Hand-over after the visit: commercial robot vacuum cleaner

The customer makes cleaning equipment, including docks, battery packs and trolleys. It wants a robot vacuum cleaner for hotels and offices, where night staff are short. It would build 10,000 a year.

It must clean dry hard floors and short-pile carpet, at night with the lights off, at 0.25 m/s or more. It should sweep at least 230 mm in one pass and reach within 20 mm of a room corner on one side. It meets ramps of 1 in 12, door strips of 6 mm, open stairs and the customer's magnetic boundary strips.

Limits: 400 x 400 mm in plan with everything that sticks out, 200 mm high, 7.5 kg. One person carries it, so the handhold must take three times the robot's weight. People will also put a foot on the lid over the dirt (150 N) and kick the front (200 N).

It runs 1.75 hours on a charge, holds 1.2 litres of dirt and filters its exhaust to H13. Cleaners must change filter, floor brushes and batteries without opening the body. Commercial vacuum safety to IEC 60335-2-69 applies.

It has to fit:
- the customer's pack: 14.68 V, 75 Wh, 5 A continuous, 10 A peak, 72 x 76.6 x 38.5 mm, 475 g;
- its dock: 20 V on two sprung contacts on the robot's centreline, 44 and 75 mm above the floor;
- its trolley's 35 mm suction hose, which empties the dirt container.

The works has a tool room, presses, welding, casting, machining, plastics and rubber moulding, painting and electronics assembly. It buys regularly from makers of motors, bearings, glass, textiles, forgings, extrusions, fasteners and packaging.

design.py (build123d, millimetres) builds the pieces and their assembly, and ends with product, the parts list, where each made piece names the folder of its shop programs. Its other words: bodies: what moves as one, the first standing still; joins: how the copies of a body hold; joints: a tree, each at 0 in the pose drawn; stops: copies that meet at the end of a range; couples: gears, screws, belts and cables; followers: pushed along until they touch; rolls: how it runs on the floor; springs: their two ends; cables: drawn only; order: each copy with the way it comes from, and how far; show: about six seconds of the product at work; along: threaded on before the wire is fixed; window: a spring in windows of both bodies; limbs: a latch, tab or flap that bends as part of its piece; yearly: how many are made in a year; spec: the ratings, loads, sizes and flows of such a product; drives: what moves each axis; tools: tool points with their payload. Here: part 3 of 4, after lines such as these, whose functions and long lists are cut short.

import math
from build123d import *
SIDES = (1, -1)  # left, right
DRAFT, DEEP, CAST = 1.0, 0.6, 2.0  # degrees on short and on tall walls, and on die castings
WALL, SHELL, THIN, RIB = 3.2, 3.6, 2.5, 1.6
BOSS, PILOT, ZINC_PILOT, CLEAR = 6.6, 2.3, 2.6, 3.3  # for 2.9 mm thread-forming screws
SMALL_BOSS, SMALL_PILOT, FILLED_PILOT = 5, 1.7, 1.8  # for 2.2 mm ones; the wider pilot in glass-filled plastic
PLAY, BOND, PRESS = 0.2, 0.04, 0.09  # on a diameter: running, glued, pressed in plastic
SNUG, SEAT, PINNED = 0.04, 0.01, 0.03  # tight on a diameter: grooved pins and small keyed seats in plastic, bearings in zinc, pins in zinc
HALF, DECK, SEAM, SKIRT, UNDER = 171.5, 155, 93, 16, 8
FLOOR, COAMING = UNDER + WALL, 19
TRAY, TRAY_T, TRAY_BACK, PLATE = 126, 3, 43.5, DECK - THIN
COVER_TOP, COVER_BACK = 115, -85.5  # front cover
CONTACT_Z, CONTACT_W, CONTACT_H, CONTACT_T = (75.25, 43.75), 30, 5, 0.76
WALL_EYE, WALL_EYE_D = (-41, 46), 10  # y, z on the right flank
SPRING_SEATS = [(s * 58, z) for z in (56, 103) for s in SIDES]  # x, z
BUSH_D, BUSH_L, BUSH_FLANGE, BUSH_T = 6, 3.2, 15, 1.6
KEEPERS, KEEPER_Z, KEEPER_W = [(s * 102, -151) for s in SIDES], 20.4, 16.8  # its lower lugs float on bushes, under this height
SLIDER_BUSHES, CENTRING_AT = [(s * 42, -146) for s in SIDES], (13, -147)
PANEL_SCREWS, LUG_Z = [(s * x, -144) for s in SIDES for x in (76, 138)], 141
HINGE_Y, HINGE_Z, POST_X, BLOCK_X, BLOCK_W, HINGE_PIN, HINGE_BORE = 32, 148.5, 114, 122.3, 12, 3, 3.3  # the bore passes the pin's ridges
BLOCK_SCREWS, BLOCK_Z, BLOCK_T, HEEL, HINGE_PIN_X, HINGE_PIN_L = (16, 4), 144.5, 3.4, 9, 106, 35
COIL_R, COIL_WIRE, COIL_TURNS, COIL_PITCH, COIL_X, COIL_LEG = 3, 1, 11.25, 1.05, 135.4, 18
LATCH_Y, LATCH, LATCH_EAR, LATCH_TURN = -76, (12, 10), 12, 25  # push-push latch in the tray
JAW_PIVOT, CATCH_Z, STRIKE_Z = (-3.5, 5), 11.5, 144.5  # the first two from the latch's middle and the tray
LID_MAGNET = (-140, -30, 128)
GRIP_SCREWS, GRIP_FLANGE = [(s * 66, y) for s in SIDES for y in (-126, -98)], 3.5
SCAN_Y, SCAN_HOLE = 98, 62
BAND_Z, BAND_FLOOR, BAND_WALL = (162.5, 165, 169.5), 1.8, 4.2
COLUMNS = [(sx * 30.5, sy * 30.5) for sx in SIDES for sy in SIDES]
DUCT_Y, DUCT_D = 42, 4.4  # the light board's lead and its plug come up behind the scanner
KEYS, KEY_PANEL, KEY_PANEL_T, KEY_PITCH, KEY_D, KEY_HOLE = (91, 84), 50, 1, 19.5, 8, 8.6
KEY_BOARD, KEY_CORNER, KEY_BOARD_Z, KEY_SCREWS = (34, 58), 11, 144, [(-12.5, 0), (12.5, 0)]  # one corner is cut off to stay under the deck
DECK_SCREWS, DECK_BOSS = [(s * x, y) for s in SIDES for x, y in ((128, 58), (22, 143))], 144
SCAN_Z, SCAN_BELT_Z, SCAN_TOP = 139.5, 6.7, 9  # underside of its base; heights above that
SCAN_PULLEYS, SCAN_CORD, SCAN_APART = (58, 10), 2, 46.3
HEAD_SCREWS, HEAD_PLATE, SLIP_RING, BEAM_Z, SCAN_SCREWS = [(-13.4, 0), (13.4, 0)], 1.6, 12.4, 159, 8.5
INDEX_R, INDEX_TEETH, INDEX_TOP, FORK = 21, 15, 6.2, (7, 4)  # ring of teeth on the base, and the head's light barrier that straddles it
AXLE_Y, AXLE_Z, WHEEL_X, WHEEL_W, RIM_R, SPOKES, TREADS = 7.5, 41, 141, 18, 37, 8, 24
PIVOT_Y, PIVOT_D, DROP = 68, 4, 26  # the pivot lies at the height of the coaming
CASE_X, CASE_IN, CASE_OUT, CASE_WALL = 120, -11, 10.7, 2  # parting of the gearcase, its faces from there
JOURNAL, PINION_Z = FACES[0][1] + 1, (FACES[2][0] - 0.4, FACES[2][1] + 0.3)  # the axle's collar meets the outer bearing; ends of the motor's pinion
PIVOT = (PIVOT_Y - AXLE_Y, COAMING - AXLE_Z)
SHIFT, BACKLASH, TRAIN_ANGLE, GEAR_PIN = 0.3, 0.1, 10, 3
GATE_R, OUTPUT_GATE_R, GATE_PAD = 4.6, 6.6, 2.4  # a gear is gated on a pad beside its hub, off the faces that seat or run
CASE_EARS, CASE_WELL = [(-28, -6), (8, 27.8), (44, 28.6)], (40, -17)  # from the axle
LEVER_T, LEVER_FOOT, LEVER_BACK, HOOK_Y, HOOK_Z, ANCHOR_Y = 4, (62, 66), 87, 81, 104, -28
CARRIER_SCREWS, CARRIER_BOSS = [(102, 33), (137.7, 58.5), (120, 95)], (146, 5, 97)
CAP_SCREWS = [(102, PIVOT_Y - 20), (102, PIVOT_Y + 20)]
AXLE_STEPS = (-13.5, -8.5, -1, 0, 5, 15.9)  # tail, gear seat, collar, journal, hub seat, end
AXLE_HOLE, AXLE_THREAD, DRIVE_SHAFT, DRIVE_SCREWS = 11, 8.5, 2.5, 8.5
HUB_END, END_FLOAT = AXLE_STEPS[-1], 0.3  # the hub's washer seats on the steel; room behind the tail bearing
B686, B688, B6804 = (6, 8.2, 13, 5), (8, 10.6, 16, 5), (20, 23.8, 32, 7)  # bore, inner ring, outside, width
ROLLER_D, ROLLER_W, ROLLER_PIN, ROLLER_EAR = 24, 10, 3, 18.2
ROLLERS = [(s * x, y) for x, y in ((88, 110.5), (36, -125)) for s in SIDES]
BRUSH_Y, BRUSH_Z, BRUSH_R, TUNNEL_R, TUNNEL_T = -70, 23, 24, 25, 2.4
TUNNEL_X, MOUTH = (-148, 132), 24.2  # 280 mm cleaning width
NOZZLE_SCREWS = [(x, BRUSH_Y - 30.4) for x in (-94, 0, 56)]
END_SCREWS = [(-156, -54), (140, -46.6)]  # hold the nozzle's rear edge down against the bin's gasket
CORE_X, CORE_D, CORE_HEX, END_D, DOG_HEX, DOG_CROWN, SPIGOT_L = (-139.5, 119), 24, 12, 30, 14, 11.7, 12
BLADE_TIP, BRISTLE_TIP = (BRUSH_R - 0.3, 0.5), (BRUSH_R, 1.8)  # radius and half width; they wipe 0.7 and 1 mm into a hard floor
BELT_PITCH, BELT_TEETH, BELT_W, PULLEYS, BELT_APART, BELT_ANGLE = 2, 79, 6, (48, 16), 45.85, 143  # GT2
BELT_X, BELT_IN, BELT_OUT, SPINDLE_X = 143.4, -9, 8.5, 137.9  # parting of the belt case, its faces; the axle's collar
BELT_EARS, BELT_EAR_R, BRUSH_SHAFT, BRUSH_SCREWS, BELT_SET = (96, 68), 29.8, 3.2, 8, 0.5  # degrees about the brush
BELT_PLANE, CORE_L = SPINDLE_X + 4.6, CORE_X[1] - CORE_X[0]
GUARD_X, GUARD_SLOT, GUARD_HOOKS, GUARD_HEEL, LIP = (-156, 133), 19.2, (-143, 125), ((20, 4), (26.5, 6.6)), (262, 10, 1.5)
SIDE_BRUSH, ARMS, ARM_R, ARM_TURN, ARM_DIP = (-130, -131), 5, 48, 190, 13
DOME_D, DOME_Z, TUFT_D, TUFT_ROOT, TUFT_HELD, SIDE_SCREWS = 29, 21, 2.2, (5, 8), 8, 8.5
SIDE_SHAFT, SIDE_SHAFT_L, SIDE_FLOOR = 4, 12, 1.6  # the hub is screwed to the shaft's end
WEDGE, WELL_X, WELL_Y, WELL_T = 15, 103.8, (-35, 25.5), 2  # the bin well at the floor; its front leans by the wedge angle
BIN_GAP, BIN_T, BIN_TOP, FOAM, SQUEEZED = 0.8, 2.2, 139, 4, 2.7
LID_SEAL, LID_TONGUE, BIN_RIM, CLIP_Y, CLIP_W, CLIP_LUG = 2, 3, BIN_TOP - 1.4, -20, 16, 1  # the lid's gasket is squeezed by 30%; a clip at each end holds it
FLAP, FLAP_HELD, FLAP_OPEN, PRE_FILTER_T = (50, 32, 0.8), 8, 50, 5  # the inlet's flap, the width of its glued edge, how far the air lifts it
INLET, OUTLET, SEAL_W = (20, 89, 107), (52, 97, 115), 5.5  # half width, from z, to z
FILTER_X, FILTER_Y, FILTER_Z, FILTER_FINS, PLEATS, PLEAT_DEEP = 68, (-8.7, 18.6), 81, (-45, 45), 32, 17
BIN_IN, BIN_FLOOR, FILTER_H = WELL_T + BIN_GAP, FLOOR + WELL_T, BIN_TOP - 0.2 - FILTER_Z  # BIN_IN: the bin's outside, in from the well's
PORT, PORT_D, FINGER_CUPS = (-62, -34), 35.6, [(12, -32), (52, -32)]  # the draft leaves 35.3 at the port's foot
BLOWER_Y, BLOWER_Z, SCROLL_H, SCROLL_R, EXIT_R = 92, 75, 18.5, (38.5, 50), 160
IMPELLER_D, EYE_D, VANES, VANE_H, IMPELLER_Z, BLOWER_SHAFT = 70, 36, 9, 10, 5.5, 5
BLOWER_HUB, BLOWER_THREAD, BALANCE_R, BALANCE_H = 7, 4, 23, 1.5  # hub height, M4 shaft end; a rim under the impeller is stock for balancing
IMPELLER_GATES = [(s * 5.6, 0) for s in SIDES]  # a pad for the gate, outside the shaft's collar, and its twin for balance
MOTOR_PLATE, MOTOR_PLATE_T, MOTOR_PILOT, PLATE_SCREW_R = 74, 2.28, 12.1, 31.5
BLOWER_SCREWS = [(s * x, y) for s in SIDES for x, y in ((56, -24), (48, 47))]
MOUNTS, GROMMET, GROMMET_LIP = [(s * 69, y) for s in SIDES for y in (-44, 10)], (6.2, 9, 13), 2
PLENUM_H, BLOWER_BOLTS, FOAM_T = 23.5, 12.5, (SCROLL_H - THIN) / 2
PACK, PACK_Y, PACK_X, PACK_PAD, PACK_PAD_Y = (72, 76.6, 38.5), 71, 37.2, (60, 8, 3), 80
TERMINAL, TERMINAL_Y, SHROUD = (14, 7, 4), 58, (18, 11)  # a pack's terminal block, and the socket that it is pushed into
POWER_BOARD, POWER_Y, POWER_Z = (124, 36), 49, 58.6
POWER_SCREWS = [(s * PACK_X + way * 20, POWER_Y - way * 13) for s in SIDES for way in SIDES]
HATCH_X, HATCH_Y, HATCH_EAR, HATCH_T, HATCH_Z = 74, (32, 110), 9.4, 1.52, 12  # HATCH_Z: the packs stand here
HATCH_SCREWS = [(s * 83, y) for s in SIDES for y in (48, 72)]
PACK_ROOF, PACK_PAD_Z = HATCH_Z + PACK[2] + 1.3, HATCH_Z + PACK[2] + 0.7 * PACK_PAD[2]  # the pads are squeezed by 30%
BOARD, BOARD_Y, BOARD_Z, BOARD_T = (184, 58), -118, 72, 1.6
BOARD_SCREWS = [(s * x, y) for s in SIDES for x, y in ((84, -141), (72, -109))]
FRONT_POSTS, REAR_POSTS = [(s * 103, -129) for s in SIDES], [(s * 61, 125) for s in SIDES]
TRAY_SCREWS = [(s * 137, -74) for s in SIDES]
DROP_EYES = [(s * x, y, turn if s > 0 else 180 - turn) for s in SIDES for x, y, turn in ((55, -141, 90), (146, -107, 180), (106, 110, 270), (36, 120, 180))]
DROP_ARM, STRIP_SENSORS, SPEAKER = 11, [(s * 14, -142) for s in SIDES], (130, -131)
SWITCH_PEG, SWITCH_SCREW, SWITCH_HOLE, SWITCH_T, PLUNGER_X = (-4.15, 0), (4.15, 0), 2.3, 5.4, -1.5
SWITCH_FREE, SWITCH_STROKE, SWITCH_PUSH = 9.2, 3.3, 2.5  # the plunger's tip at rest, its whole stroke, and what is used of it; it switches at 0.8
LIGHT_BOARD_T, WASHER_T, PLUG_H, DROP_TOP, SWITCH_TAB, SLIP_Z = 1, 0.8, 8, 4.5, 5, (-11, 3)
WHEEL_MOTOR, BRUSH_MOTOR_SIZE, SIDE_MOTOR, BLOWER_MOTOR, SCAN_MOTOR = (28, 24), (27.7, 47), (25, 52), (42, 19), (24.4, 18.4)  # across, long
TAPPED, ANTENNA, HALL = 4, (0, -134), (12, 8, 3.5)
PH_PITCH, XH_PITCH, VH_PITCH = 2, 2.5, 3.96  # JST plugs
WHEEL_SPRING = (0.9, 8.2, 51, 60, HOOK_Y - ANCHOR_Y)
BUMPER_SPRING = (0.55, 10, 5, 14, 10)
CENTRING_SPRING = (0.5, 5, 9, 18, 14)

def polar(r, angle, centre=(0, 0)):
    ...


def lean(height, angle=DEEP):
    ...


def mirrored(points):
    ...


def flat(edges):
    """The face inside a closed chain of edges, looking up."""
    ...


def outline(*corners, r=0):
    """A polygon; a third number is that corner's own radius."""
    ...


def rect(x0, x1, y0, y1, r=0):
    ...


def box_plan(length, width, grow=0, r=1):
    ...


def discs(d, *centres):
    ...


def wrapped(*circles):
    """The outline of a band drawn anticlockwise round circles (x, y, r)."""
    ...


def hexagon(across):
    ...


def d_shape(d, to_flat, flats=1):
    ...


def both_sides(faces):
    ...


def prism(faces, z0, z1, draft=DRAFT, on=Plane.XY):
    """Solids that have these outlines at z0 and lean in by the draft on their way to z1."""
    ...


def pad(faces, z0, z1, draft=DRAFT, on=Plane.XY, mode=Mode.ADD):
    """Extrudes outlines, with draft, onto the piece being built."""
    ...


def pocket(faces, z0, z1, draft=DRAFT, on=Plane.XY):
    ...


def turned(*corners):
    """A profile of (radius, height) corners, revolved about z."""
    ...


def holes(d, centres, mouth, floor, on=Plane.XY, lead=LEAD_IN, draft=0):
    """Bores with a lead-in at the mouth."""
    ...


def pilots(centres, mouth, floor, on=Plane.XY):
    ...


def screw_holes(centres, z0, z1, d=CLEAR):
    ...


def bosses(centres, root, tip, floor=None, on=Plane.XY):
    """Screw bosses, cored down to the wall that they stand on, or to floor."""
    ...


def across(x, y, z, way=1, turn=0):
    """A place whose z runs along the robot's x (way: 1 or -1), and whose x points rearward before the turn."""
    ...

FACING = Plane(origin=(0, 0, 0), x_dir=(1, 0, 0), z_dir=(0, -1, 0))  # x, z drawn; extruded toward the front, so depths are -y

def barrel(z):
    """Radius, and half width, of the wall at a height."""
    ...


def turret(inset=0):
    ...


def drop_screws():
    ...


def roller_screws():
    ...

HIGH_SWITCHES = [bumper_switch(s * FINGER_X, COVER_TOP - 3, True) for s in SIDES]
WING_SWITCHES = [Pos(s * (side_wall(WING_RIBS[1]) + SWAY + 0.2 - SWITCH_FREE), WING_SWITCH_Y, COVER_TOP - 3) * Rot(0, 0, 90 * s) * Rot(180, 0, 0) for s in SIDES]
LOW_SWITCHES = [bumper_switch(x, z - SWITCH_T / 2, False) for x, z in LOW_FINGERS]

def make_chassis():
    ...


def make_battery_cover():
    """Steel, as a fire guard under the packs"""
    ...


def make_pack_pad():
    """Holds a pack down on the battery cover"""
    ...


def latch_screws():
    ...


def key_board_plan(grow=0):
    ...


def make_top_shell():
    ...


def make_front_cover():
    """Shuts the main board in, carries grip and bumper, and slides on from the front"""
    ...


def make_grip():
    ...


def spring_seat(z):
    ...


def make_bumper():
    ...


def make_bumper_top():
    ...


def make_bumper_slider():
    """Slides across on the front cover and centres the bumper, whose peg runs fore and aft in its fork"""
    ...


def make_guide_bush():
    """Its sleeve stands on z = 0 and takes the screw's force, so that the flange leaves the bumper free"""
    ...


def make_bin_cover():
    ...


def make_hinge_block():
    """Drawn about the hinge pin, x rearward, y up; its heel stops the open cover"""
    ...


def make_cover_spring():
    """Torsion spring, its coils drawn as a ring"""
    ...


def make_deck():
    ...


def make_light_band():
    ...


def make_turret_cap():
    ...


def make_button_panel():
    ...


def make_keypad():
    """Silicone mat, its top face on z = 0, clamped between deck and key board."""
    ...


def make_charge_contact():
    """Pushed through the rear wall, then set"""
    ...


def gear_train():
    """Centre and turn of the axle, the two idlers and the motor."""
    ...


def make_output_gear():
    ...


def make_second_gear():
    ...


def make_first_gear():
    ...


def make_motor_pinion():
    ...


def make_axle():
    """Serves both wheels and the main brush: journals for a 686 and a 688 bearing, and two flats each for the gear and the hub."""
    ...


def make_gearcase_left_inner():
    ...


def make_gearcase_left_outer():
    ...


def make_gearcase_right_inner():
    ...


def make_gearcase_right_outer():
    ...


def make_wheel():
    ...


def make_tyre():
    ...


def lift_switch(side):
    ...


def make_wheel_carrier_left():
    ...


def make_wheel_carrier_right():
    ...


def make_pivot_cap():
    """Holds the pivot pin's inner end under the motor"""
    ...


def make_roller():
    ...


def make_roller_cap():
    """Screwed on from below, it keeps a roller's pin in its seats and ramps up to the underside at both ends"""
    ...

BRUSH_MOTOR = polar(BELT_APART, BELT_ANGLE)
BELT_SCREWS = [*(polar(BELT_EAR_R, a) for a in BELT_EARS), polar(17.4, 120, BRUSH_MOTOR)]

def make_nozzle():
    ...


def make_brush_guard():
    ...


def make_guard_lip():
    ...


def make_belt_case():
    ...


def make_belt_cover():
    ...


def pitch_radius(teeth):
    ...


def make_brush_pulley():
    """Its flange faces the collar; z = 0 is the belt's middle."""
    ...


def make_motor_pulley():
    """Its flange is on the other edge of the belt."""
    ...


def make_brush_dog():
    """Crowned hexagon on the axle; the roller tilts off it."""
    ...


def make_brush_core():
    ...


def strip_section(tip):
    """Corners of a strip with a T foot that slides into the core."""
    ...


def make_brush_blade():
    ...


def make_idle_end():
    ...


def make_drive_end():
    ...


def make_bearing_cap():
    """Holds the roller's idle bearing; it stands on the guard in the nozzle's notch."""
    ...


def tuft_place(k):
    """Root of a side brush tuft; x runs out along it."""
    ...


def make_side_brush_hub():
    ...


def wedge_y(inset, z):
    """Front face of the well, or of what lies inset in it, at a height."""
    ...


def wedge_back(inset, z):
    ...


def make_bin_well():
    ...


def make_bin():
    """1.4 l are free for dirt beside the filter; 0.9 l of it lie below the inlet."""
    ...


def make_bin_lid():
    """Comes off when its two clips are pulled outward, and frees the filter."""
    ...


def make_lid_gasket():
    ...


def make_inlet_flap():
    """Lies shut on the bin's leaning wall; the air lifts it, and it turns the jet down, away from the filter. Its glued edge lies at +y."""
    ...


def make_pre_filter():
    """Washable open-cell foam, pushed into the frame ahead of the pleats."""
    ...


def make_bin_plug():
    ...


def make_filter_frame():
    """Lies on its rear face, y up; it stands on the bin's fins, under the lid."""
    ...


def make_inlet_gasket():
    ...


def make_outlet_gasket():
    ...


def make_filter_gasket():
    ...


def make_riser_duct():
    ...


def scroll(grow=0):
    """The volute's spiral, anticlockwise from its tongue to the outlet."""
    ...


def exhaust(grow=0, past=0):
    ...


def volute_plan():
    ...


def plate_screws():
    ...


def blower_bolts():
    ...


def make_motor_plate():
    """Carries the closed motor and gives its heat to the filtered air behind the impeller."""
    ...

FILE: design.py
def make_volute():
    with BuildPart() as volute:
        with BuildSketch(mode=Mode.PRIVATE) as floor:
            add(volute_plan())
            add([wrapped((x, y, 7.4), (x * 0.5, y * 0.5, 12)) for x, y in MOUNTS])
            add(discs(GROMMET[1], *MOUNTS), mode=Mode.SUBTRACT)
            add([rect(x, x * 1.3, y - 3.8, y + 3.8) for x, y in MOUNTS], mode=Mode.SUBTRACT)  # the grommets go in from the side
        pad(floor, 0, THIN, 0)
        with BuildSketch(mode=Mode.PRIVATE) as walls:
            add([scroll(THIN), exhaust(THIN)])
            add([scroll(), exhaust(0, 5)], mode=Mode.SUBTRACT)
            add((scroll(THIN) - scroll()) & outline((0, 0), polar(70, 62), (0, 70), (-70, 30), (-70, 0)))  # tongue
        pad(walls, THIN, SCROLL_H, DEEP)
        bosses(BLOWER_SCREWS, THIN, SCROLL_H)
        pad(discs(MOTOR_PLATE + 2 * THIN + 0.4), 0, -THIN, 0)  # ledge for the motor's plate
        pad(discs(BOSS, *plate_screws()), -THIN, -9.5)
        holes(MOTOR_PLATE + 0.2, [(0, 0)], THIN, 0)
        pocket(discs(2 * PLATE_SCREW_R - BOSS - 3), 0, -THIN, 0)
        pilots(plate_screws(), 0, -8)
    return volute.part


DUCT_FACE = wedge_back(BIN_IN, BLOWER_Z + SCROLL_H + THIN) + SQUEEZED - BLOWER_Y


def plenum_plan(inset=0):
    return wrapped((-OUTLET[0] - 3, DUCT_FACE + 4, 4 - inset), (OUTLET[0] + 3, DUCT_FACE + 4, 4 - inset), (0, 0, 28 - inset))


def make_blower_cover():
    """Shuts the volute and is the suction duct's floor."""
    with BuildPart() as cover:
        with BuildSketch(mode=Mode.PRIVATE) as plan:
            add([volute_plan(), plenum_plan()])
        pad(plan, 0, THIN, 0)
        pad(rect(-OUTLET[0] - 3, OUTLET[0] + 3, DUCT_FACE, DUCT_FACE + 2), 0, -3, 0)  # backs the gasket
        add(turned((0, -1), (EYE_D / 2, -1), (EYE_D / 2, THIN, 1.8), (EYE_D / 2 + 3, THIN), (EYE_D / 2 + 3, 4), (0, 4)), mode=Mode.SUBTRACT)
        pad(plenum_plan(2.1) - plenum_plan(3.4) - rect(-OUTLET[0], OUTLET[0], DUCT_FACE, DUCT_FACE + 6), THIN, THIN + 1.5, 0)  # locates the duct
        screw_holes(BLOWER_SCREWS, THIN, 0)
    return cover.part


def plenum_mouth():
    x, top = OUTLET[0], OUTLET[2] - BLOWER_Z - SCROLL_H - THIN
    return prism(outline((-x - 0.3, -1), (x + 0.3, -1), (x, top, 3), (-x, top, 3)), 3 - DUCT_FACE, -DUCT_FACE - 4, 0, FACING)


def make_suction_duct():
    with BuildPart() as duct:
        pad(plenum_plan(), 0, PLENUM_H, DEEP)
        pad(rect(-OUTLET[0] - 3, OUTLET[0] + 3, DUCT_FACE + lean(PLENUM_H), DUCT_FACE + 2.2), PLENUM_H, PLENUM_H + 1.5, DEEP)
        pocket(plenum_plan(2), 0, PLENUM_H - 2.2, DEEP)
        add(plenum_mouth(), mode=Mode.SUBTRACT)
    return duct.part


def make_impeller():
    """Tight on the motor's shaft; it is balanced there by milling its lower rim and the shroud's lip."""
    r0, r1 = EYE_D / 2 - 1, IMPELLER_D / 2 - 0.8
    side = lambda off: [polar(r, a + math.degrees(off / r)) for r, a in ((r0, 0), ((r0 + r1) / 2, -24), (r1, -43))]
    a, b = side(1.1), side(-1.1)
    with BuildPart() as impeller:
        add(turned((0, 0), (IMPELLER_D / 2, 0), (IMPELLER_D / 2, 1.6), (4.8, 1.6, 1.5), (4.5, BLOWER_HUB), (0, BLOWER_HUB)))
        with PolarLocations(0, VANES):
            pad(flat([Edge.make_three_point_arc(*a), Edge.make_line(a[2], b[2]), Edge.make_three_point_arc(*b), Edge.make_line(a[0], b[0])]), 1.6, VANE_H, DEEP)
        pad([discs(2 * BALANCE_R + RIB)[0] - discs(2 * BALANCE_R - RIB)[0], *discs(9.6)], 0, -BALANCE_H, 0)
        pad(discs(GATE_PAD, *IMPELLER_GATES), 0, -BALANCE_H, 0)
        pocket(d_shape(BLOWER_SHAFT - SNUG, BLOWER_THREAD / 2), -BALANCE_H, BLOWER_HUB + 1, 0)
    return impeller.part


def make_impeller_shroud():
    r, eye = IMPELLER_D / 2, EYE_D / 2
    with BuildPart() as shroud:
        add(turned((eye, 0, 1), (r - 0.8, 0), (r - 0.8, -0.8), (r + 0.5, -0.8), (r + 0.5, 1.5), (eye + 1.5, 1.5), (eye + 1.5, 2.4), (eye, 2.4)))
    return shroud.part


def exhaust_foam_plan():
    return ((discs(2 * (barrel(80) - SHELL - 0.2))[0] - discs(2 * EXIT_R - 14)[0]) & rect(-SCROLL_R[1] + 0.1, SCROLL_R[1] - 0.1, 0, HALF)).face()


def make_exhaust_foam():
    """Open-cell foam in the volute's mouth, cut from 8 mm sheet; two lie on each other."""
    with BuildPart() as foam:
        pad(Pos(0, -EXIT_R) * exhaust_foam_plan(), 0, FOAM_T, 0)
    return foam.part


# ---- Laser scanner, about its axis

def scanner_plan(grow=0):
    (x, y), r = COLUMNS[0], 5 + grow
    return wrapped((x, y, r), (-x, y, r), (-SCAN_APART, 0, 14 + grow), (-x, -y, r), (x, -y, r))


def make_scanner_base(stock=0):
    """Stock: what the mould leaves in the bearing seat."""
    seat = THIN - B6804[3]
    with BuildPart() as base:
        pad(scanner_plan(), 0, THIN, 0)
        pad(discs(B6804[2] + 4.6), 0, seat - 4.5)
        pocket(discs(B6804[2] + 1), THIN, THIN - 1, 45)  # lead-in
        pocket(discs(B6804[2] + BOND - 2 * stock), seat, THIN, -DEEP * bool(stock))
        pocket(discs(B6804[2] - 3), seat, seat - 2, 0)
        holes(SLIP_RING + BOND, [(0, 0)], seat - 4.5, seat)
        screw_holes(COLUMNS, 0, THIN)
        teeth = [Rot(0, 0, 360 / INDEX_TEETH * k) * rect(INDEX_R - 0.6, INDEX_R + 0.6, -half, half) for k, half in enumerate([1] + (INDEX_TEETH - 1) * [2])]
        pad(teeth, THIN, INDEX_TOP)  # give the angle within a turn; the narrow one is the home mark
        holes(6.1, [(-SCAN_APART, 0)], 0, THIN)
        screw_holes([(-SCAN_APART, s * SCAN_SCREWS) for s in SIDES], THIN, 0, 2.3)
    return base.part


def belt_groove(d):
    """The rim of a pulley for the round belt, from below; a 60 degree vee."""
    r, z, half = d / 2, SCAN_BELT_Z, SCAN_CORD / 2 / math.cos(math.radians(30))
    return [(r + 0.9, 2 * z - SCAN_TOP), (r + 0.9, z - half - lean(0.9, 30)), (r - 1.2, z - half + lean(1.2, 30)), (r - 1.2, z + half - lean(1.2, 30)), (r + 0.9, z + half + lean(0.9, 30)), (r + 0.9, SCAN_TOP)]


def make_scanner_rotor(stock=0):
    """Stock: what the mould leaves on the bearing journal."""
    hub, low, rim = B6804[0] / 2 - BOND / 2, THIN - B6804[3], belt_groove(SCAN_PULLEYS[0])
    with BuildPart() as rotor:
        add(turned((2.5 + BOND / 2, SCAN_TOP), (2.5 + BOND / 2, SCAN_TOP - 2), (hub - 2.2, SCAN_TOP - 2), (hub - 2, low), (hub - 0.4, low), (hub + stock, low + 0.4 + stock),
                   (hub + 1.5 * stock, THIN), (hub + 1.5, THIN), (hub + 1.6, SCAN_TOP - 2), (rim[2][0] - 1.6, SCAN_TOP - 2), (rim[2][0] - 1.5, rim[0][1]), *rim))
        pad(discs(SMALL_BOSS, *HEAD_SCREWS), SCAN_TOP - 2, THIN + 0.6)
        holes(SMALL_PILOT, HEAD_SCREWS, SCAN_TOP, THIN + 0.6, lead=0.3)
        pocket(Pos(-INDEX_R, 0) * box_plan(*FORK, 0.3, 0.5), SCAN_TOP, SCAN_TOP - 2, 0)
    return rotor.part


def make_scanner_pulley():
    with BuildPart() as pulley:
        rim = belt_groove(SCAN_PULLEYS[1])
        add(turned((1 + SEAT, rim[0][1]), *rim, (1 + SEAT, SCAN_TOP)))
    return pulley.part


# ---- Circuit boards, bare

def make_main_board():
    with BuildPart() as board:
        with BuildSketch():
            RectangleRounded(*BOARD, 3)
            with Locations(*((x, y - BOARD_Y) for x, y in BOARD_SCREWS)):
                Circle(1.6, mode=Mode.SUBTRACT)
        extrude(amount=BOARD_T)
    return board.part


def socket_legs():
    return [(k * VH_PITCH, 0) for k in (-1, 0, 1)]


def make_power_board():
    with BuildPart() as board:
        with BuildSketch():
            RectangleRounded(*POWER_BOARD, 3)
            with Locations(*((x, y - POWER_Y) for x, y in POWER_SCREWS)):
                Circle(1.25, mode=Mode.SUBTRACT)
            with Locations(*((s * PACK_X + x, TERMINAL_Y - POWER_Y) for s in SIDES for x, _ in socket_legs())):
                Circle(0.85, mode=Mode.SUBTRACT)
        extrude(amount=BOARD_T)
    return board.part


def make_key_board():
    with BuildPart() as board:
        with BuildSketch():
            add(key_board_plan())
            with Locations(*KEY_SCREWS):
                Circle(1.6, mode=Mode.SUBTRACT)
        extrude(amount=BOARD_T)
    return board.part

def make_light_board():
    with BuildPart() as board:
        with BuildSketch():
            add(turret(BAND_WALL + 0.5))
            Circle(SCAN_HOLE / 2, mode=Mode.SUBTRACT)
            with Locations(*COLUMNS):
                Circle(1.6, mode=Mode.SUBTRACT)
            with Locations((0, DUCT_Y)):
                Circle(DUCT_D / 2, mode=Mode.SUBTRACT)
        extrude(amount=LIGHT_BOARD_T)
    return board.part


# ---- Coil springs, drawn as tubes of their fitted length

def coil(wire, outside, coils, free, fitted):
    with BuildPart() as spring:
        with BuildSketch():
            Circle(outside / 2)
            Circle(outside / 2 - wire, mode=Mode.SUBTRACT)
        extrude(amount=fitted)
    return spring.part


def make_wheel_spring():
    return coil(*WHEEL_SPRING)


def make_bumper_spring():
    return coil(*BUMPER_SPRING)


def make_centring_spring():
    return coil(*CENTRING_SPRING)


# ---- Standard parts and bought units

HEADS = {2: (4, 1.6), 2.2: (4.2, 1.8), 2.5: (5, 2.1), 2.9: (5.5, 2.4), 3: (5.6, 2.4)}  # pan heads: across, high


def screw(d, length, tapping=True):
    head, high = HEADS[d]
    tip, taper = (0.1 * d, 0.8 * d) if tapping else (0.38 * d, 0.12 * d)
    with BuildPart() as piece:
        add(turned((0, -length), (tip, -length), (d / 2, taper - length), (d / 2, 0), (head / 2, 0), (head / 2, high / 2), (0.32 * head, high), (0, high)))
        pocket([rect(-d / 2, d / 2, -d / 9, d / 9), rect(-d / 9, d / 9, -d / 2, d / 2)], high, high / 3, 0)
    return piece.part


def ring(bore, outside, width):
    with BuildPart() as piece:
        add(turned((bore / 2, 0), (outside / 2, 0), (outside / 2, width), (bore / 2, width)))
    return piece.part


def dowel(d, length):
    with BuildPart() as piece:
        Cylinder(d / 2, length, align=(Align.CENTER, Align.CENTER, Align.MIN))
        chamfer(piece.edges().filter_by(GeomType.CIRCLE), 0.3)
    return piece.part


def bearing(bore, race, outside, width):
    """Inner and outer ring"""
    return ring(bore, race, width), ring(race + 0.1, outside, width)


def motor_can(d, length, boss, boss_h, shaft, thread, bolts):
    """A motor's case below z = 0, with its centring boss and tapped holes."""
    add(turned((0, -length), (d / 2 - 0.5, -length), (d / 2 - 0.5, 2.5 - length), (d / 2, 2.5 - length), (d / 2, 0, 0.8), (boss / 2, 0), (boss / 2, boss_h), (0, boss_h)))
    pocket(discs(shaft + 0.06), boss_h, -4, 0)
    pocket(discs(thread, *bolts), 0, -TAPPED - 1, 0)


def motor_tabs(d, length):
    pad(discs(d / 3), -length, -length - 1.2, 0)
    pad(both_sides(rect(d / 3 - 0.2, d / 3 + 0.2, -1.3, 1.3)), -length, -length - 2.5, 0)


def motor_shaft(d, length, flat_at=None, flat_from=0):
    with BuildPart() as shaft:
        add(turned((0, -3.9), (d / 2, -3.9), (d / 2, length - 0.2), (d / 2 - 0.2, length), (0, length)))
        if flat_at:
            pocket(rect(flat_at, d, -d, d), flat_from, length, 0)
    return shaft.part


def tapped(d, pitch, bolts):
    return [{"male": False, "d": d, "pitch": pitch, "from": [*p, 0], "to": [*p, -TAPPED]} for p in bolts]


def pair(r):
    return [(-r, 0), (r, 0)]


def wheel_motor():
    """Brushless, 28 mm, with a Hall board and its socket on the tail; and its shaft with the eight-pole magnet disc."""
    tail = -WHEEL_MOTOR[1]
    with BuildPart() as motor:
        motor_can(*WHEEL_MOTOR, 8, 1.9, DRIVE_SHAFT, 2.5, pair(DRIVE_SCREWS))
        pad(discs(WHEEL_MOTOR[0] - 2), tail, tail - 1.2, 0)
        pad(rect(8, WHEEL_MOTOR[0] / 2, -6, 6), tail - 1.2, tail - 5, 0)
        pocket(discs(DRIVE_SHAFT + 0.06), 0, tail - 2, 0)
    with BuildPart() as rotor:
        add(motor_shaft(DRIVE_SHAFT, PINION_Z[1] - CASE_IN))
        pad(discs(DRIVE_SHAFT), 0, tail - 5, 0)
        pad(discs(14), tail - 2.5, tail - 5, 0)
    return motor.part, rotor.part


def brushed_motor(size, boss, boss_h, shaft, thread, bolts):
    with BuildPart() as motor:
        motor_can(*size, boss, boss_h, shaft, thread, pair(bolts))
        motor_tabs(*size)
    return motor.part


BLOWER_NUT = (IMPELLER_Z + BLOWER_HUB - 0.4, IMPELLER_Z + BLOWER_HUB + 7)  # thread on the blower's shaft, from and to


def blower_motor():
    """Closed case; and its shaft, with a collar, a flat and a threaded end."""
    with BuildPart() as motor:
        motor_can(*BLOWER_MOTOR, 12, THIN, BLOWER_SHAFT, 3, blower_bolts())
    with BuildPart() as shaft:
        add(motor_shaft(BLOWER_SHAFT, BLOWER_NUT[0], BLOWER_THREAD / 2, IMPELLER_Z - BALANCE_H))
        pad(discs(9), THIN + 0.5, IMPELLER_Z - BALANCE_H, 0)
        pad(discs(BLOWER_THREAD), *BLOWER_NUT, 0)
    return motor.part, shaft.part


def side_shaft():
    with BuildPart() as shaft:
        add(motor_shaft(SIDE_SHAFT, SIDE_SHAFT_L, 1.5, 4))
        pocket(discs(2), SIDE_SHAFT_L, SIDE_SHAFT_L - 6, 0)  # M2
    return shaft.part


def lock_nut():
    """M4, with a nylon insert."""
    with BuildPart() as nut:
        pad(hexagon(7), 0, 3.2, 0)
        add(turned((0, 3.2), (3.3, 3.2), (2.8, 5), (0, 5)))
        pocket(discs(4), 0, 5, 0)
    return nut.part


def belt_runs():
    """Pitch radii of the brush belt's pulleys, and slope and length of its runs."""
    r1, r2 = map(pitch_radius, PULLEYS)
    slope = math.degrees(math.asin((r1 - r2) / BELT_APART))
    return r1, r2, slope, BELT_APART * math.cos(math.radians(slope))


def belt_point(along, out):
    """A point of the brush belt, clockwise from where it leaves the large pulley."""
    r1, r2, slope, run = belt_runs()
    wrap = r2 * math.radians(180 - 2 * slope)
    if along < run:
        return polar(along, -slope, polar(r1 + out, 90 - slope))
    if along < run + wrap:
        return polar(r2 + out, 90 - slope - math.degrees((along - run) / r2), (BELT_APART, 0))
    if along < 2 * run + wrap:
        return polar(along - run - wrap, 180 + slope, polar(r2 + out, slope - 90, (BELT_APART, 0)))
    return polar(r1 + out, slope - 90 - math.degrees((along - 2 * run - wrap) / r1))


def pulley_turns():
    """Turns of both pulleys at which their grooves take the belt's teeth."""
    _, r2, slope, run = belt_runs()
    return [(BELT_ANGLE + 90 - slope + ahead) % (360 / teeth) for teeth, ahead in zip(PULLEYS, (0, math.degrees(run % BELT_PITCH / r2)))]


def toothed_belt():
    r1, r2, *_ = belt_runs()
    tooth = [(-0.68, 0.25), (-0.48, 0.72), (-0.22, 0.96), (0.22, 0.96), (0.48, 0.72), (0.68, 0.25)]
    teeth = [belt_point((k * BELT_PITCH + u) % (BELT_TEETH * BELT_PITCH), -deep) for k in range(BELT_TEETH) for u, deep in tooth]
    with BuildPart() as belt:
        pad(wrapped((0, 0, r1 + 0.38), (BELT_APART, 0, r2 + 0.38)) - outline(*teeth), -BELT_W / 2, BELT_W / 2, 0)
    return belt.part


def round_belt():
    middle = wrapped((0, 0, SCAN_PULLEYS[0] / 2), (-SCAN_APART, 0, SCAN_PULLEYS[1] / 2)).outer_wire()
    with BuildPart() as belt:
        sweep(Plane(middle @ 0, z_dir=middle % 0).location * discs(SCAN_CORD)[0], middle)
    return belt.part


def laser_head():
    """Laser diode and line camera at a fixed angle, looking along +x."""
    beam = BEAM_Z - SCAN_Z - SCAN_TOP
    with BuildPart() as head:
        pad(discs(54), 0, HEAD_PLATE, 0)
        pad(outline((-16, -17), (-4, -25), (12, -23), (15, 0), (12, 23), (-4, 25), (-16, 17), r=2), HEAD_PLATE, beam + 6)
        for y, d in ((-15, 7), (13, 10)):
            pad(discs(d, (y, beam)), 0, 18, 0, Plane.YZ)
            pocket(discs(d - 3, (y, beam)), 16.5, 18, 0, Plane.YZ)
        pocket(discs(5, *HEAD_SCREWS), HEAD_PLATE, beam + 6, 0)
        screw_holes(HEAD_SCREWS, HEAD_PLATE, 0, 2.4)
        pad(Pos(-INDEX_R, 0) * box_plan(*FORK, r=0.3), 0, THIN + 1 - SCAN_TOP, 0)  # light barrier
        pocket(Pos(-INDEX_R, 0) * box_plan(2.6, FORK[1] + 2, r=0), INDEX_TOP + 0.8 - SCAN_TOP, -SCAN_TOP, 0)
    return head.part


def slip_ring():
    with BuildPart() as body:
        add(turned((0, SLIP_Z[0]), (SLIP_RING / 2, SLIP_Z[0]), (SLIP_RING / 2, SLIP_Z[1]), (2.55, SLIP_Z[1]), (2.55, -4), (0, -4)))
    with BuildPart() as rotor:
        pad(discs(5), -3.9, SCAN_TOP, 0)
    return body.part, rotor.part


def microswitch():
    """Sealed case of 13.3 x 7 x 5.4 with its terminals, and its long-stroke plunger."""
    with BuildPart() as case:
        pad(rect(-6.65, 6.65, -1.6, 5.4, 0.4), 0, SWITCH_T, 0)
        pad([rect(x - 0.25, x + 0.25, -SWITCH_TAB, -1.6) for x in (-4, 0, 4)], SWITCH_T / 2 - 0.6, SWITCH_T / 2 + 0.6, 0)
        pocket(discs(SWITCH_HOLE, SWITCH_PEG, SWITCH_SCREW), 0, SWITCH_T, 0)
        pocket(discs(1.7, (PLUNGER_X, SWITCH_T / 2)), -5.4, -0.6, 0, FACING)
    with BuildPart() as plunger:
        pad(discs(1.6, (PLUNGER_X, SWITCH_T / 2)), -SWITCH_FREE, -4.2, 0, FACING)
    return case.part, plunger.part


def loudspeaker():
    with BuildPart() as speaker:
        add(turned((0, 1.4), (5, 1.8), (12, 0.6), (12, 0), (14, 0), (14, 1.1), (11.4, 3.1), (6.75, 3.1), (6.75, 5), (0, 5)))
        pad(rect(-2.5, 2.5, -10.7, -7), 3.1, 3.7, 0)  # terminals
    return speaker.part


def drop_sensor():
    """Emitter and receiver look down on either side of an opaque wall; z = 0 is its ear's underside."""
    low = UNDER + 0.3 - COAMING
    with BuildPart() as sensor:
        pad(rect(-5, 5, -3.5, 3.5, 0.8), low, DROP_TOP, 0)
        pad(wrapped((2, 0, 3.4), (DROP_ARM, 0, 3.4)), 0, THIN, 0)
        pocket(discs(3.4, *pair(2.4)), low, low + 1.5, 0)
        screw_holes([(DROP_ARM, 0)], THIN, 0)
    return sensor.part


def wall_sensor():
    with BuildPart() as sensor:
        add(turned((0, -8), (6, -8), (6, 0), ((WALL_EYE_D - BOND) / 2, 0), ((WALL_EYE_D - BOND) / 2, 3.6), (WALL_EYE_D / 2 - 0.4, 4), (0, 4)))
    return sensor.part


def slab(length, width, high, r=0.8):
    with BuildPart() as piece:
        with BuildSketch():
            RectangleRounded(length, width, r)
        extrude(amount=high)
    return piece.part


def battery():
    """Its terminal block stands off the middle, so that it goes in one way only."""
    with BuildPart() as pack:
        add(slab(*PACK, 4))
        pad(Pos(0, TERMINAL_Y - PACK_Y) * box_plan(*TERMINAL[:2]), PACK[2], PACK[2] + TERMINAL[2], 0)
    return pack.part


def pack_socket():
    """Three blades in a shroud with a lead-in; it hangs under the power board at z = 0."""
    mouth, seat = HATCH_Z + PACK[2] + 0.8 - POWER_Z, HATCH_Z + PACK[2] + TERMINAL[2] - POWER_Z
    with BuildPart() as header:
        pad(box_plan(*SHROUD), 0, mouth, 0)
        pad(discs(1.5, *socket_legs()), 0, BOARD_T + 1.5, 0)
        pocket(box_plan(*TERMINAL[:2], 0.2), mouth, seat, 0)
        pocket(box_plan(*TERMINAL[:2], 1.2, 2.2), mouth, mouth + 1.1, 45)
    return header.part


def push_latch():
    """Case, its ears on z = 0, and jaw. A heart cam inside keeps the jaw shut after one push on the strike, and open after the next."""
    (y, z), ears = JAW_PIVOT, pair(LATCH_EAR)
    with BuildPart() as case:
        pad(box_plan(*LATCH), -9, 8, 0)
        pad(wrapped(*((*p, 3.4) for p in ears)), 0, THIN, 0)
        pocket(rect(-3.7, 3.7, -LATCH[1], 3), THIN, 8, 0)
        screw_holes(ears, 0, THIN)
        pocket(discs(1.6, JAW_PIVOT), -5, 5, 0, Plane.YZ)
    with BuildPart() as jaw:
        pad(outline((y - 1, z - 1.2), (y + 0.8, z - 1.2), (y + 0.8, CATCH_Z), (y + 2.5, CATCH_Z), (y + 2.5, CATCH_Z + 0.6), (y + 0.5, CATCH_Z + 2), (y - 1, CATCH_Z + 2)), -3.6, 3.6, 0, Plane.YZ)
        pad(discs(1.5, JAW_PIVOT), -4.9, 4.9, 0, Plane.YZ)
    return case.part, jaw.part


def latch_strike():
    """In the latch's place."""
    top, y, ears = STRIKE_Z - TRAY, JAW_PIVOT[0], pair(LATCH_EAR)
    with BuildPart() as strike:
        pad(wrapped(*((*p, 3.4) for p in ears)), top - THIN, top, 0)
        pad(outline((y + 2.7, top - 1), (y + 2.7, CATCH_Z - 0.02), (y + 1, CATCH_Z - 0.02), (y + 1, CATCH_Z - 1), (y + 3, CATCH_Z - 3), (y + 5.1, CATCH_Z - 3), (y + 5.1, top - 1)), -3, 3, 0, Plane.YZ)
        screw_holes(ears, top - THIN, top)
    return strike.part


def grommet():
    (bore, groove, outside), top = GROMMET, THIN + GROMMET_LIP
    with BuildPart() as piece:
        add(turned((bore / 2, -GROMMET_LIP), (outside / 2, -GROMMET_LIP, 0.8), (outside / 2, 0), (groove / 2, 0), (groove / 2, THIN), (outside / 2, THIN), (outside / 2, top, 0.8), (bore / 2, top)))
    return piece.part


def bristle_strip():
    with BuildPart() as strip:
        pad(outline(*strip_section(BRISTLE_TIP)), 0.1, CORE_L - 0.1, 0)
    return strip.part


def tuft():
    r, tip, free = (TUFT_D - BOND) / 2, 1.5, ARM_R - TUFT_ROOT[0] - TUFT_HELD
    lift = tip + 0.05 + (TUFT_HELD + free) * math.sin(math.radians(ARM_DIP)) - TUFT_ROOT[1]
    way = Edge.make_tangent_arc((TUFT_HELD, 0, 0), (1, 0, 0), (TUFT_HELD + free, 0, lift))
    with BuildPart() as piece:
        pad(discs(2 * r), 0, TUFT_HELD, 0, Plane.YZ)
        loft([Plane(way @ t, x_dir=(0, 1, 0), z_dir=way % t).location * discs(2 * (r + (tip - r) * t))[0] for t in (0, 0.5, 1)])
    return piece.part


def pleats():
    """H13 medium, in the filter frame's place."""
    x, low = FILTER_X - 2.25, 4.7
    zigzag = [(x * (k / PLEATS - 1), low + (PLEAT_DEEP - 2.5) * (k % 2)) for k in range(2 * PLEATS + 1)]
    with BuildPart() as pack:
        pad(outline(*zigzag, *((u, z + 2.5) for u, z in zigzag[::-1])), -2.25, 2.25 - FILTER_H, 0, FACING)
    return pack.part


# ---- Places

def on_arm(side, depth=0, at=(0, 0), turn=0, way=1):
    """In a gearcase: so far out from its parting, at a point seen from the axle."""
    return across(side * (CASE_X + depth), AXLE_Y + at[0], AXLE_Z + at[1], side * way, turn)


def on_brush(x, at=(0, 0), turn=0, way=1):
    return across(x, BRUSH_Y + at[0], BRUSH_Z + at[1], way, turn)


def from_above(points, z):
    return [Pos(*p[:2], z) for p in points]


def from_below(points, z):
    return [Pos(*p[:2], z) * Rot(180, 0, 0) for p in points]


def on_seats():
    """Of the bumper's springs; z points rearward."""
    return [Pos(x, spring_seat(z), z) * Rot(-90, 0, 0) for x, z in SPRING_SEATS]


def around(centre, points):
    return [(centre[0] + x, centre[1] + y) for x, y in points]


TRAIN = gear_train()
SPINDLE_TURN, BRUSH_SHAFT_TURN = (turn + ahead for turn, ahead in zip(pulley_turns(), (45, 0)))
BLOWER, SCANNER = Pos(0, BLOWER_Y, BLOWER_Z), Pos(0, SCAN_Y, SCAN_Z)
FILTER = Pos(0, FILTER_Y[1], FILTER_Z) * Rot(90, 0, 0)
INLET_Z, OUTLET_Z, IDLE_X = sum(INLET[1:]) / 2, sum(OUTLET[1:]) / 2, TUNNEL_X[0] + 1.7
SWITCHES = [*map(lift_switch, SIDES), *HIGH_SWITCHES, *LOW_SWITCHES, *WING_SWITCHES]
BUSHES, COVER_LATCH = from_below(KEEPERS, KEEPER_Z) + from_above(SLIDER_BUSHES, COVER_TOP), Pos(0, LATCH_Y, TRAY)
FLAP_SEAT = Pos(0, wedge_y(BIN_IN + BIN_T, INLET_Z), INLET_Z) * Rot(WEDGE - 90, 0, 180) * Pos(0, 3)
WALL_SENSOR_X = SHELL + 0.1 - barrel(WALL_EYE[1] - 6)
CONTACTS = [(0, barrel(z + CONTACT_H / 2) + CONTACT_T, z) for z in CONTACT_Z]
LIP_SLOPE = math.degrees(math.atan2(GUARD_HEEL[1][1] - GUARD_HEEL[0][1], GUARD_HEEL[1][0] - GUARD_HEEL[0][0]))

if __name__ == "__main__":
    screw_9, screw_13, screw_19, screw_32, small_6, small_13 = *(screw(2.9, long) for long in (9.5, 13, 19, 32)), screw(2.2, 6.5), screw(2.2, 13)
    m2, m2_5, m3_short, m3_long = (screw(d, long, False) for d, long in ((2, 5), (2.5, 5), (3, 6), (3, 8)))
    washer, gear_pin, roller_pin, hinge_pin, pivot_pin = ring(3.2, 9, WASHER_T), dowel(GEAR_PIN, 20), dowel(ROLLER_PIN, 16), dowel(HINGE_PIN, HINGE_PIN_L), dowel(PIVOT_D, 32)
    (inner_686, outer_686), (inner_688, outer_688), (inner_6804, outer_6804) = (bearing(*size) for size in (B686, B688, B6804))
    (drive_motor, drive_rotor), (switch, plunger), (ring_body, ring_rotor), (fan_motor, fan_shaft) = wheel_motor(), microswitch(), slip_ring(), blower_motor()
    output_gear, second_gear, first_gear, pinion, axle = make_output_gear(), make_second_gear(), make_first_gear(), make_motor_pinion(), make_axle()
    wheel, tyre, pivot_cap, roller, roller_cap = make_wheel(), make_tyre(), make_pivot_cap(), make_roller(), make_roller_cap()
    wheel_spring, bumper_spring, cover_spring, hinge_block = make_wheel_spring(), make_bumper_spring(), make_cover_spring(), make_hinge_block()
    blade, bristles, side_tuft, contact, foam = make_brush_blade(), bristle_strip(), tuft(), make_charge_contact(), make_exhaust_foam()
    eye, hall, mount, pack, pack_pad, header = drop_sensor(), slab(*HALL), grommet(), battery(), make_pack_pad(), pack_socket()
    bush, (latch, jaw) = make_guide_bush(), push_latch()
    tails = [*(on_arm(s, JOURNAL + AXLE_STEPS[0]) for s in SIDES), on_brush(SPINDLE_X - AXLE_STEPS[1]), on_brush(IDLE_X, way=-1)]
    journals = [*(on_arm(s, JOURNAL) for s in SIDES), on_brush(SPINDLE_X, turn=SPINDLE_TURN, way=-1)]
    drive_motors = [on_arm(s, CASE_IN, TRAIN[3][0], TRAIN_ANGLE + 90) for s in SIDES]
    brush_motor, side_motor = on_brush(BELT_X + BELT_IN, BRUSH_MOTOR, BELT_ANGLE + 90), Pos(*SIDE_BRUSH, DOME_Z) * Rot(180, 0, 0)
    scan_motor, side_hub = SCANNER * Pos(-SCAN_APART, 0) * Rot(0, 0, 90), Pos(*SIDE_BRUSH) * Rot(0, 0, ARM_TURN)
    core = on_brush(CORE_X[0], turn=SPINDLE_TURN)
    assembly = Compound(children=[
        make_chassis(),  # Chassis-1
        Pos(0, 0, HATCH_Z - HATCH_T) * make_battery_cover(),  # Battery cover-1
        make_top_shell(),  # Top shell-1
        make_front_cover(),  # Front cover-1
        make_grip(),  # Grip-1
        make_bumper(),  # Bumper-1
        make_bumper_top(),  # Bumper top-1
        *[place * bumper_spring for place in on_seats()],  # Bumper spring
        Pos(0, 0, COVER_TOP) * make_bumper_slider(),  # Bumper slider-1
        Pos(*CENTRING_AT, COVER_TOP) * Rot(0, 90, 0) * make_centring_spring(),  # Centring spring-1
        *[place * bush for place in BUSHES],  # Guide bush
        *[place * Pos(0, 0, BUSH_L + BUSH_T) * screw_13 for place in BUSHES],  # Guide screw
        *[place * screw_9 for place in from_below(PANEL_SCREWS, LUG_Z - THIN / 2)],  # Panel screw
        *[place * screw_9 for place in from_above(GRIP_SCREWS, COVER_TOP + GRIP_FLANGE)],  # Grip screw
        *[place * screw_13 for place in from_below(FRONT_POSTS + REAR_POSTS, SEAM - THIN)],  # Body screw
        *[place * screw_9 for place in from_above(TRAY_SCREWS, TRAY) + from_above(mirrored([CARRIER_BOSS]), CARRIER_BOSS[2] + THIN)],  # Tray screw
        *[place * screw_9 for place in from_below(HATCH_SCREWS, HATCH_Z - HATCH_T)],  # Hatch screw
        make_bin_cover(),  # Bin cover-1
        COVER_LATCH * latch,  # Latch-1
        COVER_LATCH * jaw,  # Latch jaw-1
        COVER_LATCH * latch_strike(),  # Latch strike-1
        *[place * screw_9 for place in from_above(latch_screws(), TRAY + THIN) + from_below(latch_screws(), STRIKE_Z - THIN)],  # Latch screw
        *[across(s * BLOCK_X, HINGE_Y, HINGE_Z) * hinge_block for s in SIDES],  # Hinge block
        *[place * screw_9 for place in from_below(mirrored([(BLOCK_X, y) for y in BLOCK_SCREWS]), BLOCK_Z - BLOCK_T)],  # Block screw
        *[across(s * HINGE_PIN_X, HINGE_Y, HINGE_Z, s) * hinge_pin for s in SIDES],  # Hinge pin
        *[across(s * COIL_X, HINGE_Y, HINGE_Z) * cover_spring for s in SIDES],  # Cover spring
        Pos(*LID_MAGNET) * dowel(6, 3),  # Cover magnet-1
        make_deck(),  # Deck-1
        *[place * screw_9 for place in from_below(DECK_SCREWS, DECK_BOSS - THIN)],  # Deck screw
        Pos(0, SCAN_Y) * make_light_band(),  # Light band-1
        Pos(0, SCAN_Y, BAND_Z[0] + BAND_FLOOR) * make_light_board(),  # Light board-1
        Pos(0, SCAN_Y) * make_turret_cap(),  # Turret cap-1
        *[SCANNER * place * screw_32 for place in from_below(COLUMNS, 0)],  # Turret screw
        Pos(*KEYS, DECK - KEY_PANEL_T) * make_button_panel(),  # Button panel-1
        Pos(*KEYS, PLATE) * make_keypad(),  # Keypad-1
        Pos(*KEYS, KEY_BOARD_Z - BOARD_T) * make_key_board(),  # Key board-1
        *[place * screw_9 for place in from_below(around(KEYS, KEY_SCREWS), KEY_BOARD_Z - BOARD_T)],  # Key screw
        SCANNER * make_scanner_base(),  # Scanner base-1
        SCANNER * make_scanner_rotor(),  # Scanner rotor-1
        SCANNER * Pos(0, 0, THIN - B6804[3]) * inner_6804,  # Scanner bearing inner-1
        SCANNER * Pos(0, 0, THIN - B6804[3]) * outer_6804,  # Scanner bearing outer-1
        SCANNER * ring_body,  # Slip ring-1
        SCANNER * ring_rotor,  # Slip ring rotor-1
        SCANNER * Pos(0, 0, SCAN_TOP) * laser_head(),  # Laser head-1
        *[SCANNER * place * small_6 for place in from_above(HEAD_SCREWS, SCAN_TOP + HEAD_PLATE)],  # Head screw
        scan_motor * brushed_motor(SCAN_MOTOR, 6, 1.2, 2, 2, SCAN_SCREWS),  # Scanner motor-1
        scan_motor * motor_shaft(2, 8),  # Scanner motor shaft-1
        scan_motor * make_scanner_pulley(),  # Scanner pulley-1
        *[scan_motor * place * m2 for place in from_above(pair(SCAN_SCREWS), THIN)],  # Scanner motor screw
        SCANNER * Pos(0, 0, SCAN_BELT_Z) * round_belt(),  # Scanner belt-1
        across(CASE_X, AXLE_Y, AXLE_Z) * make_gearcase_left_inner(),  # Gearcase left inner-1
        across(CASE_X, AXLE_Y, AXLE_Z) * make_gearcase_left_outer(),  # Gearcase left outer-1
        across(-CASE_X, AXLE_Y, AXLE_Z) * make_gearcase_right_inner(),  # Gearcase right inner-1
        across(-CASE_X, AXLE_Y, AXLE_Z) * make_gearcase_right_outer(),  # Gearcase right outer-1
        *[on_arm(s, -THIN, p, way=-1) * screw_9 for s in SIDES for p in (*CASE_EARS, CASE_WELL)],  # Case screw
        *[on_arm(s, -16, PIVOT) * pivot_pin for s in SIDES],  # Pivot pin
        *[on_arm(s, depth, TRAIN[k][0]) * gear_pin for s in SIDES for k, depth in ((1, CASE_OUT - 20), (2, CASE_IN))],  # Gear pin
        *[place * drive_motor for place in drive_motors],  # Wheel motor
        *[place * drive_rotor for place in drive_motors],  # Wheel motor rotor
        *[place * Pos(*p, CASE_WALL) * m2_5 for place in drive_motors for p in pair(DRIVE_SCREWS)],  # Wheel motor screw
        *[on_arm(s, PINION_Z[0], *TRAIN[3]) * pinion for s in SIDES],  # Motor pinion
        *[on_arm(s, 0, *TRAIN[2]) * first_gear for s in SIDES],  # First gear
        *[on_arm(s, 0, *TRAIN[1]) * second_gear for s in SIDES],  # Second gear
        *[on_arm(s) * output_gear for s in SIDES],  # Output gear
        *[place * axle for place in journals],  # Axle
        *[place * inner_688 for place in journals],  # Axle bearing inner
        *[place * outer_688 for place in journals],  # Axle bearing outer
        *[place * inner_686 for place in tails],  # Tail bearing inner
        *[place * outer_686 for place in tails],  # Tail bearing outer
        *[on_arm(s, WHEEL_X - CASE_X) * wheel for s in SIDES],  # Wheel
        *[on_arm(s, WHEEL_X - CASE_X) * tyre for s in SIDES],  # Tyre
        *[place * Pos(0, 0, HUB_END) * washer for place in journals],  # Hub washer
        *[place * Pos(0, 0, HUB_END + WASHER_T) * m3_long for place in journals],  # Hub screw
        make_wheel_carrier_left(),  # Wheel carrier left-1
        make_wheel_carrier_right(),  # Wheel carrier right-1
        *[Pos(s * CAP_SCREWS[0][0], PIVOT_Y, COAMING) * Rot(0, 0, 90 - 90 * s) * pivot_cap for s in SIDES],  # Pivot cap
        *[place * screw_9 for place in from_above(mirrored(CARRIER_SCREWS + CAP_SCREWS), COAMING + THIN)],  # Carrier screw
        *[Pos(s * (CASE_X - LEVER_T / 2), ANCHOR_Y, HOOK_Z) * Rot(-90, 0, 0) * wheel_spring for s in SIDES],  # Wheel spring
        *[across(x, y, ROLLER_D / 2) * roller for x, y in ROLLERS],  # Roller
        *[across(x - 8, y, ROLLER_D / 2) * roller_pin for x, y in ROLLERS],  # Roller pin
        *[place * roller_cap for place in from_above(ROLLERS, 0)],  # Roller cap
        *[place * screw_9 for place in from_below(roller_screws(), HATCH_Z - THIN)],  # Roller screw
        make_nozzle(),  # Nozzle-1
        make_riser_duct(),  # Riser duct-1
        *[place * screw_9 for place in from_above(NOZZLE_SCREWS + END_SCREWS, COAMING + THIN)],  # Nozzle screw
        make_brush_guard(),  # Brush guard-1
        Pos(sum(TUNNEL_X) / 2, BRUSH_Y) * Pos(0, *polar(-LIP[1] / 2, LIP_SLOPE, GUARD_HEEL[1])) * Rot(180 + LIP_SLOPE, 0, 0) * make_guard_lip(),  # Guard lip-1
        on_brush(BELT_X) * make_belt_case(),  # Belt case-1
        on_brush(BELT_X) * make_belt_cover(),  # Belt cover-1
        *[on_brush(BELT_X + THIN, p) * screw_19 for p in BELT_SCREWS[:2]],  # Drive screw
        on_brush(BELT_X + THIN, BELT_SCREWS[2]) * screw_9,  # Belt cover screw-1
        brush_motor * brushed_motor(BRUSH_MOTOR_SIZE, 10, 2, BRUSH_SHAFT, 2.5, BRUSH_SCREWS),  # Brush motor-1
        on_brush(BELT_X + BELT_IN, BRUSH_MOTOR, BRUSH_SHAFT_TURN) * motor_shaft(BRUSH_SHAFT, 12.3, 1.2, 3),  # Brush motor shaft-1
        *[brush_motor * place * m2_5 for place in from_above(pair(BRUSH_SCREWS), CASE_WALL)],  # Brush motor screw
        on_brush(BELT_PLANE, BRUSH_MOTOR, BRUSH_SHAFT_TURN) * make_motor_pulley(),  # Motor pulley-1
        on_brush(BELT_PLANE, turn=SPINDLE_TURN) * make_brush_pulley(),  # Brush pulley-1
        on_brush(BELT_PLANE, turn=BELT_ANGLE) * toothed_belt(),  # Brush belt-1
        journals[2] * make_brush_dog(),  # Brush dog-1
        core * make_brush_core(),  # Brush core-1
        *[core * Rot(0, 0, turn) * blade for turn in (0, 180)],  # Brush blade
        *[core * Rot(0, 0, turn) * bristles for turn in (90, 270)],  # Bristle strip
        on_brush(CORE_X[1], turn=SPINDLE_TURN) * make_drive_end(),  # Drive end-1
        on_brush(CORE_X[0], turn=SPINDLE_TURN, way=-1) * make_idle_end(),  # Idle end-1
        on_brush(IDLE_X, turn=180, way=-1) * make_bearing_cap(),  # Bearing cap-1
        side_motor * brushed_motor(SIDE_MOTOR, 7, 2.5, SIDE_SHAFT, 3, SIDE_SCREWS),  # Side motor-1
        side_motor * Rot(0, 0, -ARM_TURN) * side_shaft(),  # Side motor shaft-1
        *[side_motor * place * m3_short for place in from_above(pair(SIDE_SCREWS), 3)],  # Side motor screw
        side_hub * make_side_brush_hub(),  # Side brush hub-1
        side_motor * Pos(0, 0, SIDE_SHAFT_L + SIDE_FLOOR) * m2,  # Side brush screw-1
        *[side_hub * tuft_place(k) * side_tuft for k in range(ARMS)],  # Tuft
        make_bin_well(),  # Bin well-1
        make_bin(),  # Bin-1
        make_bin_lid(),  # Bin lid-1
        Pos(0, 0, BIN_TOP - LID_SEAL) * make_lid_gasket(),  # Lid gasket-1
        FLAP_SEAT * make_inlet_flap(),  # Inlet flap-1
        Pos(*PORT, BIN_TOP + BIN_T) * make_bin_plug(),  # Bin plug-1

        FILTER * make_filter_frame(),  # Filter frame-1
        FILTER * pleats(),  # Filter pleats-1
        FILTER * Pos(0, FILTER_H / 2, FILTER_Y[1] - FILTER_Y[0] - PRE_FILTER_T - 0.3) * make_pre_filter(),  # Pre-filter-1
        FILTER * Pos(0, FILTER_H / 2 - 3) * Rot(180, 0, 0) * make_filter_gasket(),  # Filter gasket-1
        Pos(0, wedge_y(BIN_IN - SQUEEZED, INLET_Z), INLET_Z) * Rot(WEDGE - 90, 0, 0) * make_inlet_gasket(),  # Inlet gasket-1
        Pos(0, wedge_back(BIN_IN, OUTLET_Z) + SQUEEZED, OUTLET_Z) * Rot(90 - DEEP, 0, 0) * make_outlet_gasket(),  # Outlet gasket-1
        BLOWER * make_volute(),  # Volute-1
        BLOWER * Pos(0, 0, SCROLL_H) * make_blower_cover(),  # Blower cover-1
        BLOWER * Pos(0, 0, SCROLL_H + THIN) * make_suction_duct(),  # Suction duct-1
        *[BLOWER * place * screw_9 for place in from_above(BLOWER_SCREWS, SCROLL_H + THIN)],  # Volute screw
        BLOWER * make_motor_plate(),  # Motor plate-1
        *[BLOWER * place * screw_9 for place in from_above(plate_screws(), MOTOR_PLATE_T)],  # Plate screw
        BLOWER * fan_motor,  # Blower motor-1
        BLOWER * fan_shaft,  # Blower motor shaft-1
        *[BLOWER * place * m3_short for place in from_above(blower_bolts(), MOTOR_PLATE_T)],  # Blower motor screw
        BLOWER * Pos(0, 0, IMPELLER_Z) * make_impeller(),  # Impeller-1
        BLOWER * Pos(0, 0, IMPELLER_Z + VANE_H) * make_impeller_shroud(),  # Impeller shroud-1
        BLOWER * Pos(0, 0, IMPELLER_Z + BLOWER_HUB) * ring(4.3, 9, WASHER_T),  # Impeller washer-1
        BLOWER * Pos(0, 0, IMPELLER_Z + BLOWER_HUB + WASHER_T) * lock_nut(),  # Impeller nut-1
        *[Pos(0, EXIT_R, BLOWER_Z + THIN + k * FOAM_T) * foam for k in (0, 1)],  # Exhaust foam
        *[BLOWER * place * mount for place in from_above(MOUNTS, 0)],  # Grommet
        *[BLOWER * place * washer for place in from_above(MOUNTS, THIN + GROMMET_LIP)],  # Mount washer
        *[BLOWER * place * screw_9 for place in from_above(MOUNTS, THIN + GROMMET_LIP + WASHER_T)],  # Mount screw
        Pos(0, BOARD_Y, BOARD_Z) * make_main_board(),  # Main board-1
        *[place * screw_9 for place in from_above(BOARD_SCREWS, BOARD_Z + BOARD_T)],  # Board screw
        Pos(0, POWER_Y, POWER_Z) * make_power_board(),  # Power board-1
        *[Pos(s * PACK_X, TERMINAL_Y, POWER_Z) * header for s in SIDES],  # Pack socket
        *[place * small_6 for place in from_above(POWER_SCREWS, POWER_Z + BOARD_T)],  # Power screw
        *[Pos(s * PACK_X, PACK_Y, HATCH_Z) * pack for s in SIDES],  # Battery
        *[Pos(s * PACK_X, PACK_PAD_Y, PACK_PAD_Z - PACK_PAD[2]) * pack_pad for s in SIDES],  # Pack pad
        *[Pos(*p) * Rot(-90, 0, 0) * contact for p in CONTACTS],  # Charge contact
        *[Pos(x, y, COAMING) * Rot(0, 0, turn) * eye for x, y, turn in DROP_EYES],  # Drop sensor
        *[place * screw_9 for place in from_above(drop_screws(), COAMING + THIN)],  # Sensor screw
        *[place * hall for place in from_above(STRIP_SENSORS, FLOOR)],  # Strip sensor
        Pos(*LID_MAGNET[:2], TRAY - TRAY_T - HALL[2]) * hall,  # Cover sensor-1
        across(WALL_SENSOR_X, *WALL_EYE, -1) * wall_sensor(),  # Wall sensor-1
        *[place * switch for place in SWITCHES],  # Switch
        *[place * plunger for place in SWITCHES],  # Switch plunger
        *[place * Pos(*SWITCH_SCREW, SWITCH_T) * small_13 for place in SWITCHES],  # Switch screw
        Pos(*SPEAKER, FLOOR) * loudspeaker(),  # Loudspeaker-1
        Pos(*ANTENNA, COVER_TOP - 3) * Rot(180, 0, 0) * slab(60, 14, 0.8),  # Antenna-1
    ])


# ---- The product

def some(name, *numbers):
    return [f"{name}-{k}" for k in numbers]


def every(name, count):
    return some(name, *range(1, count + 1))


def each(number, *names):
    return [f"{name}-{number}" for name in names]
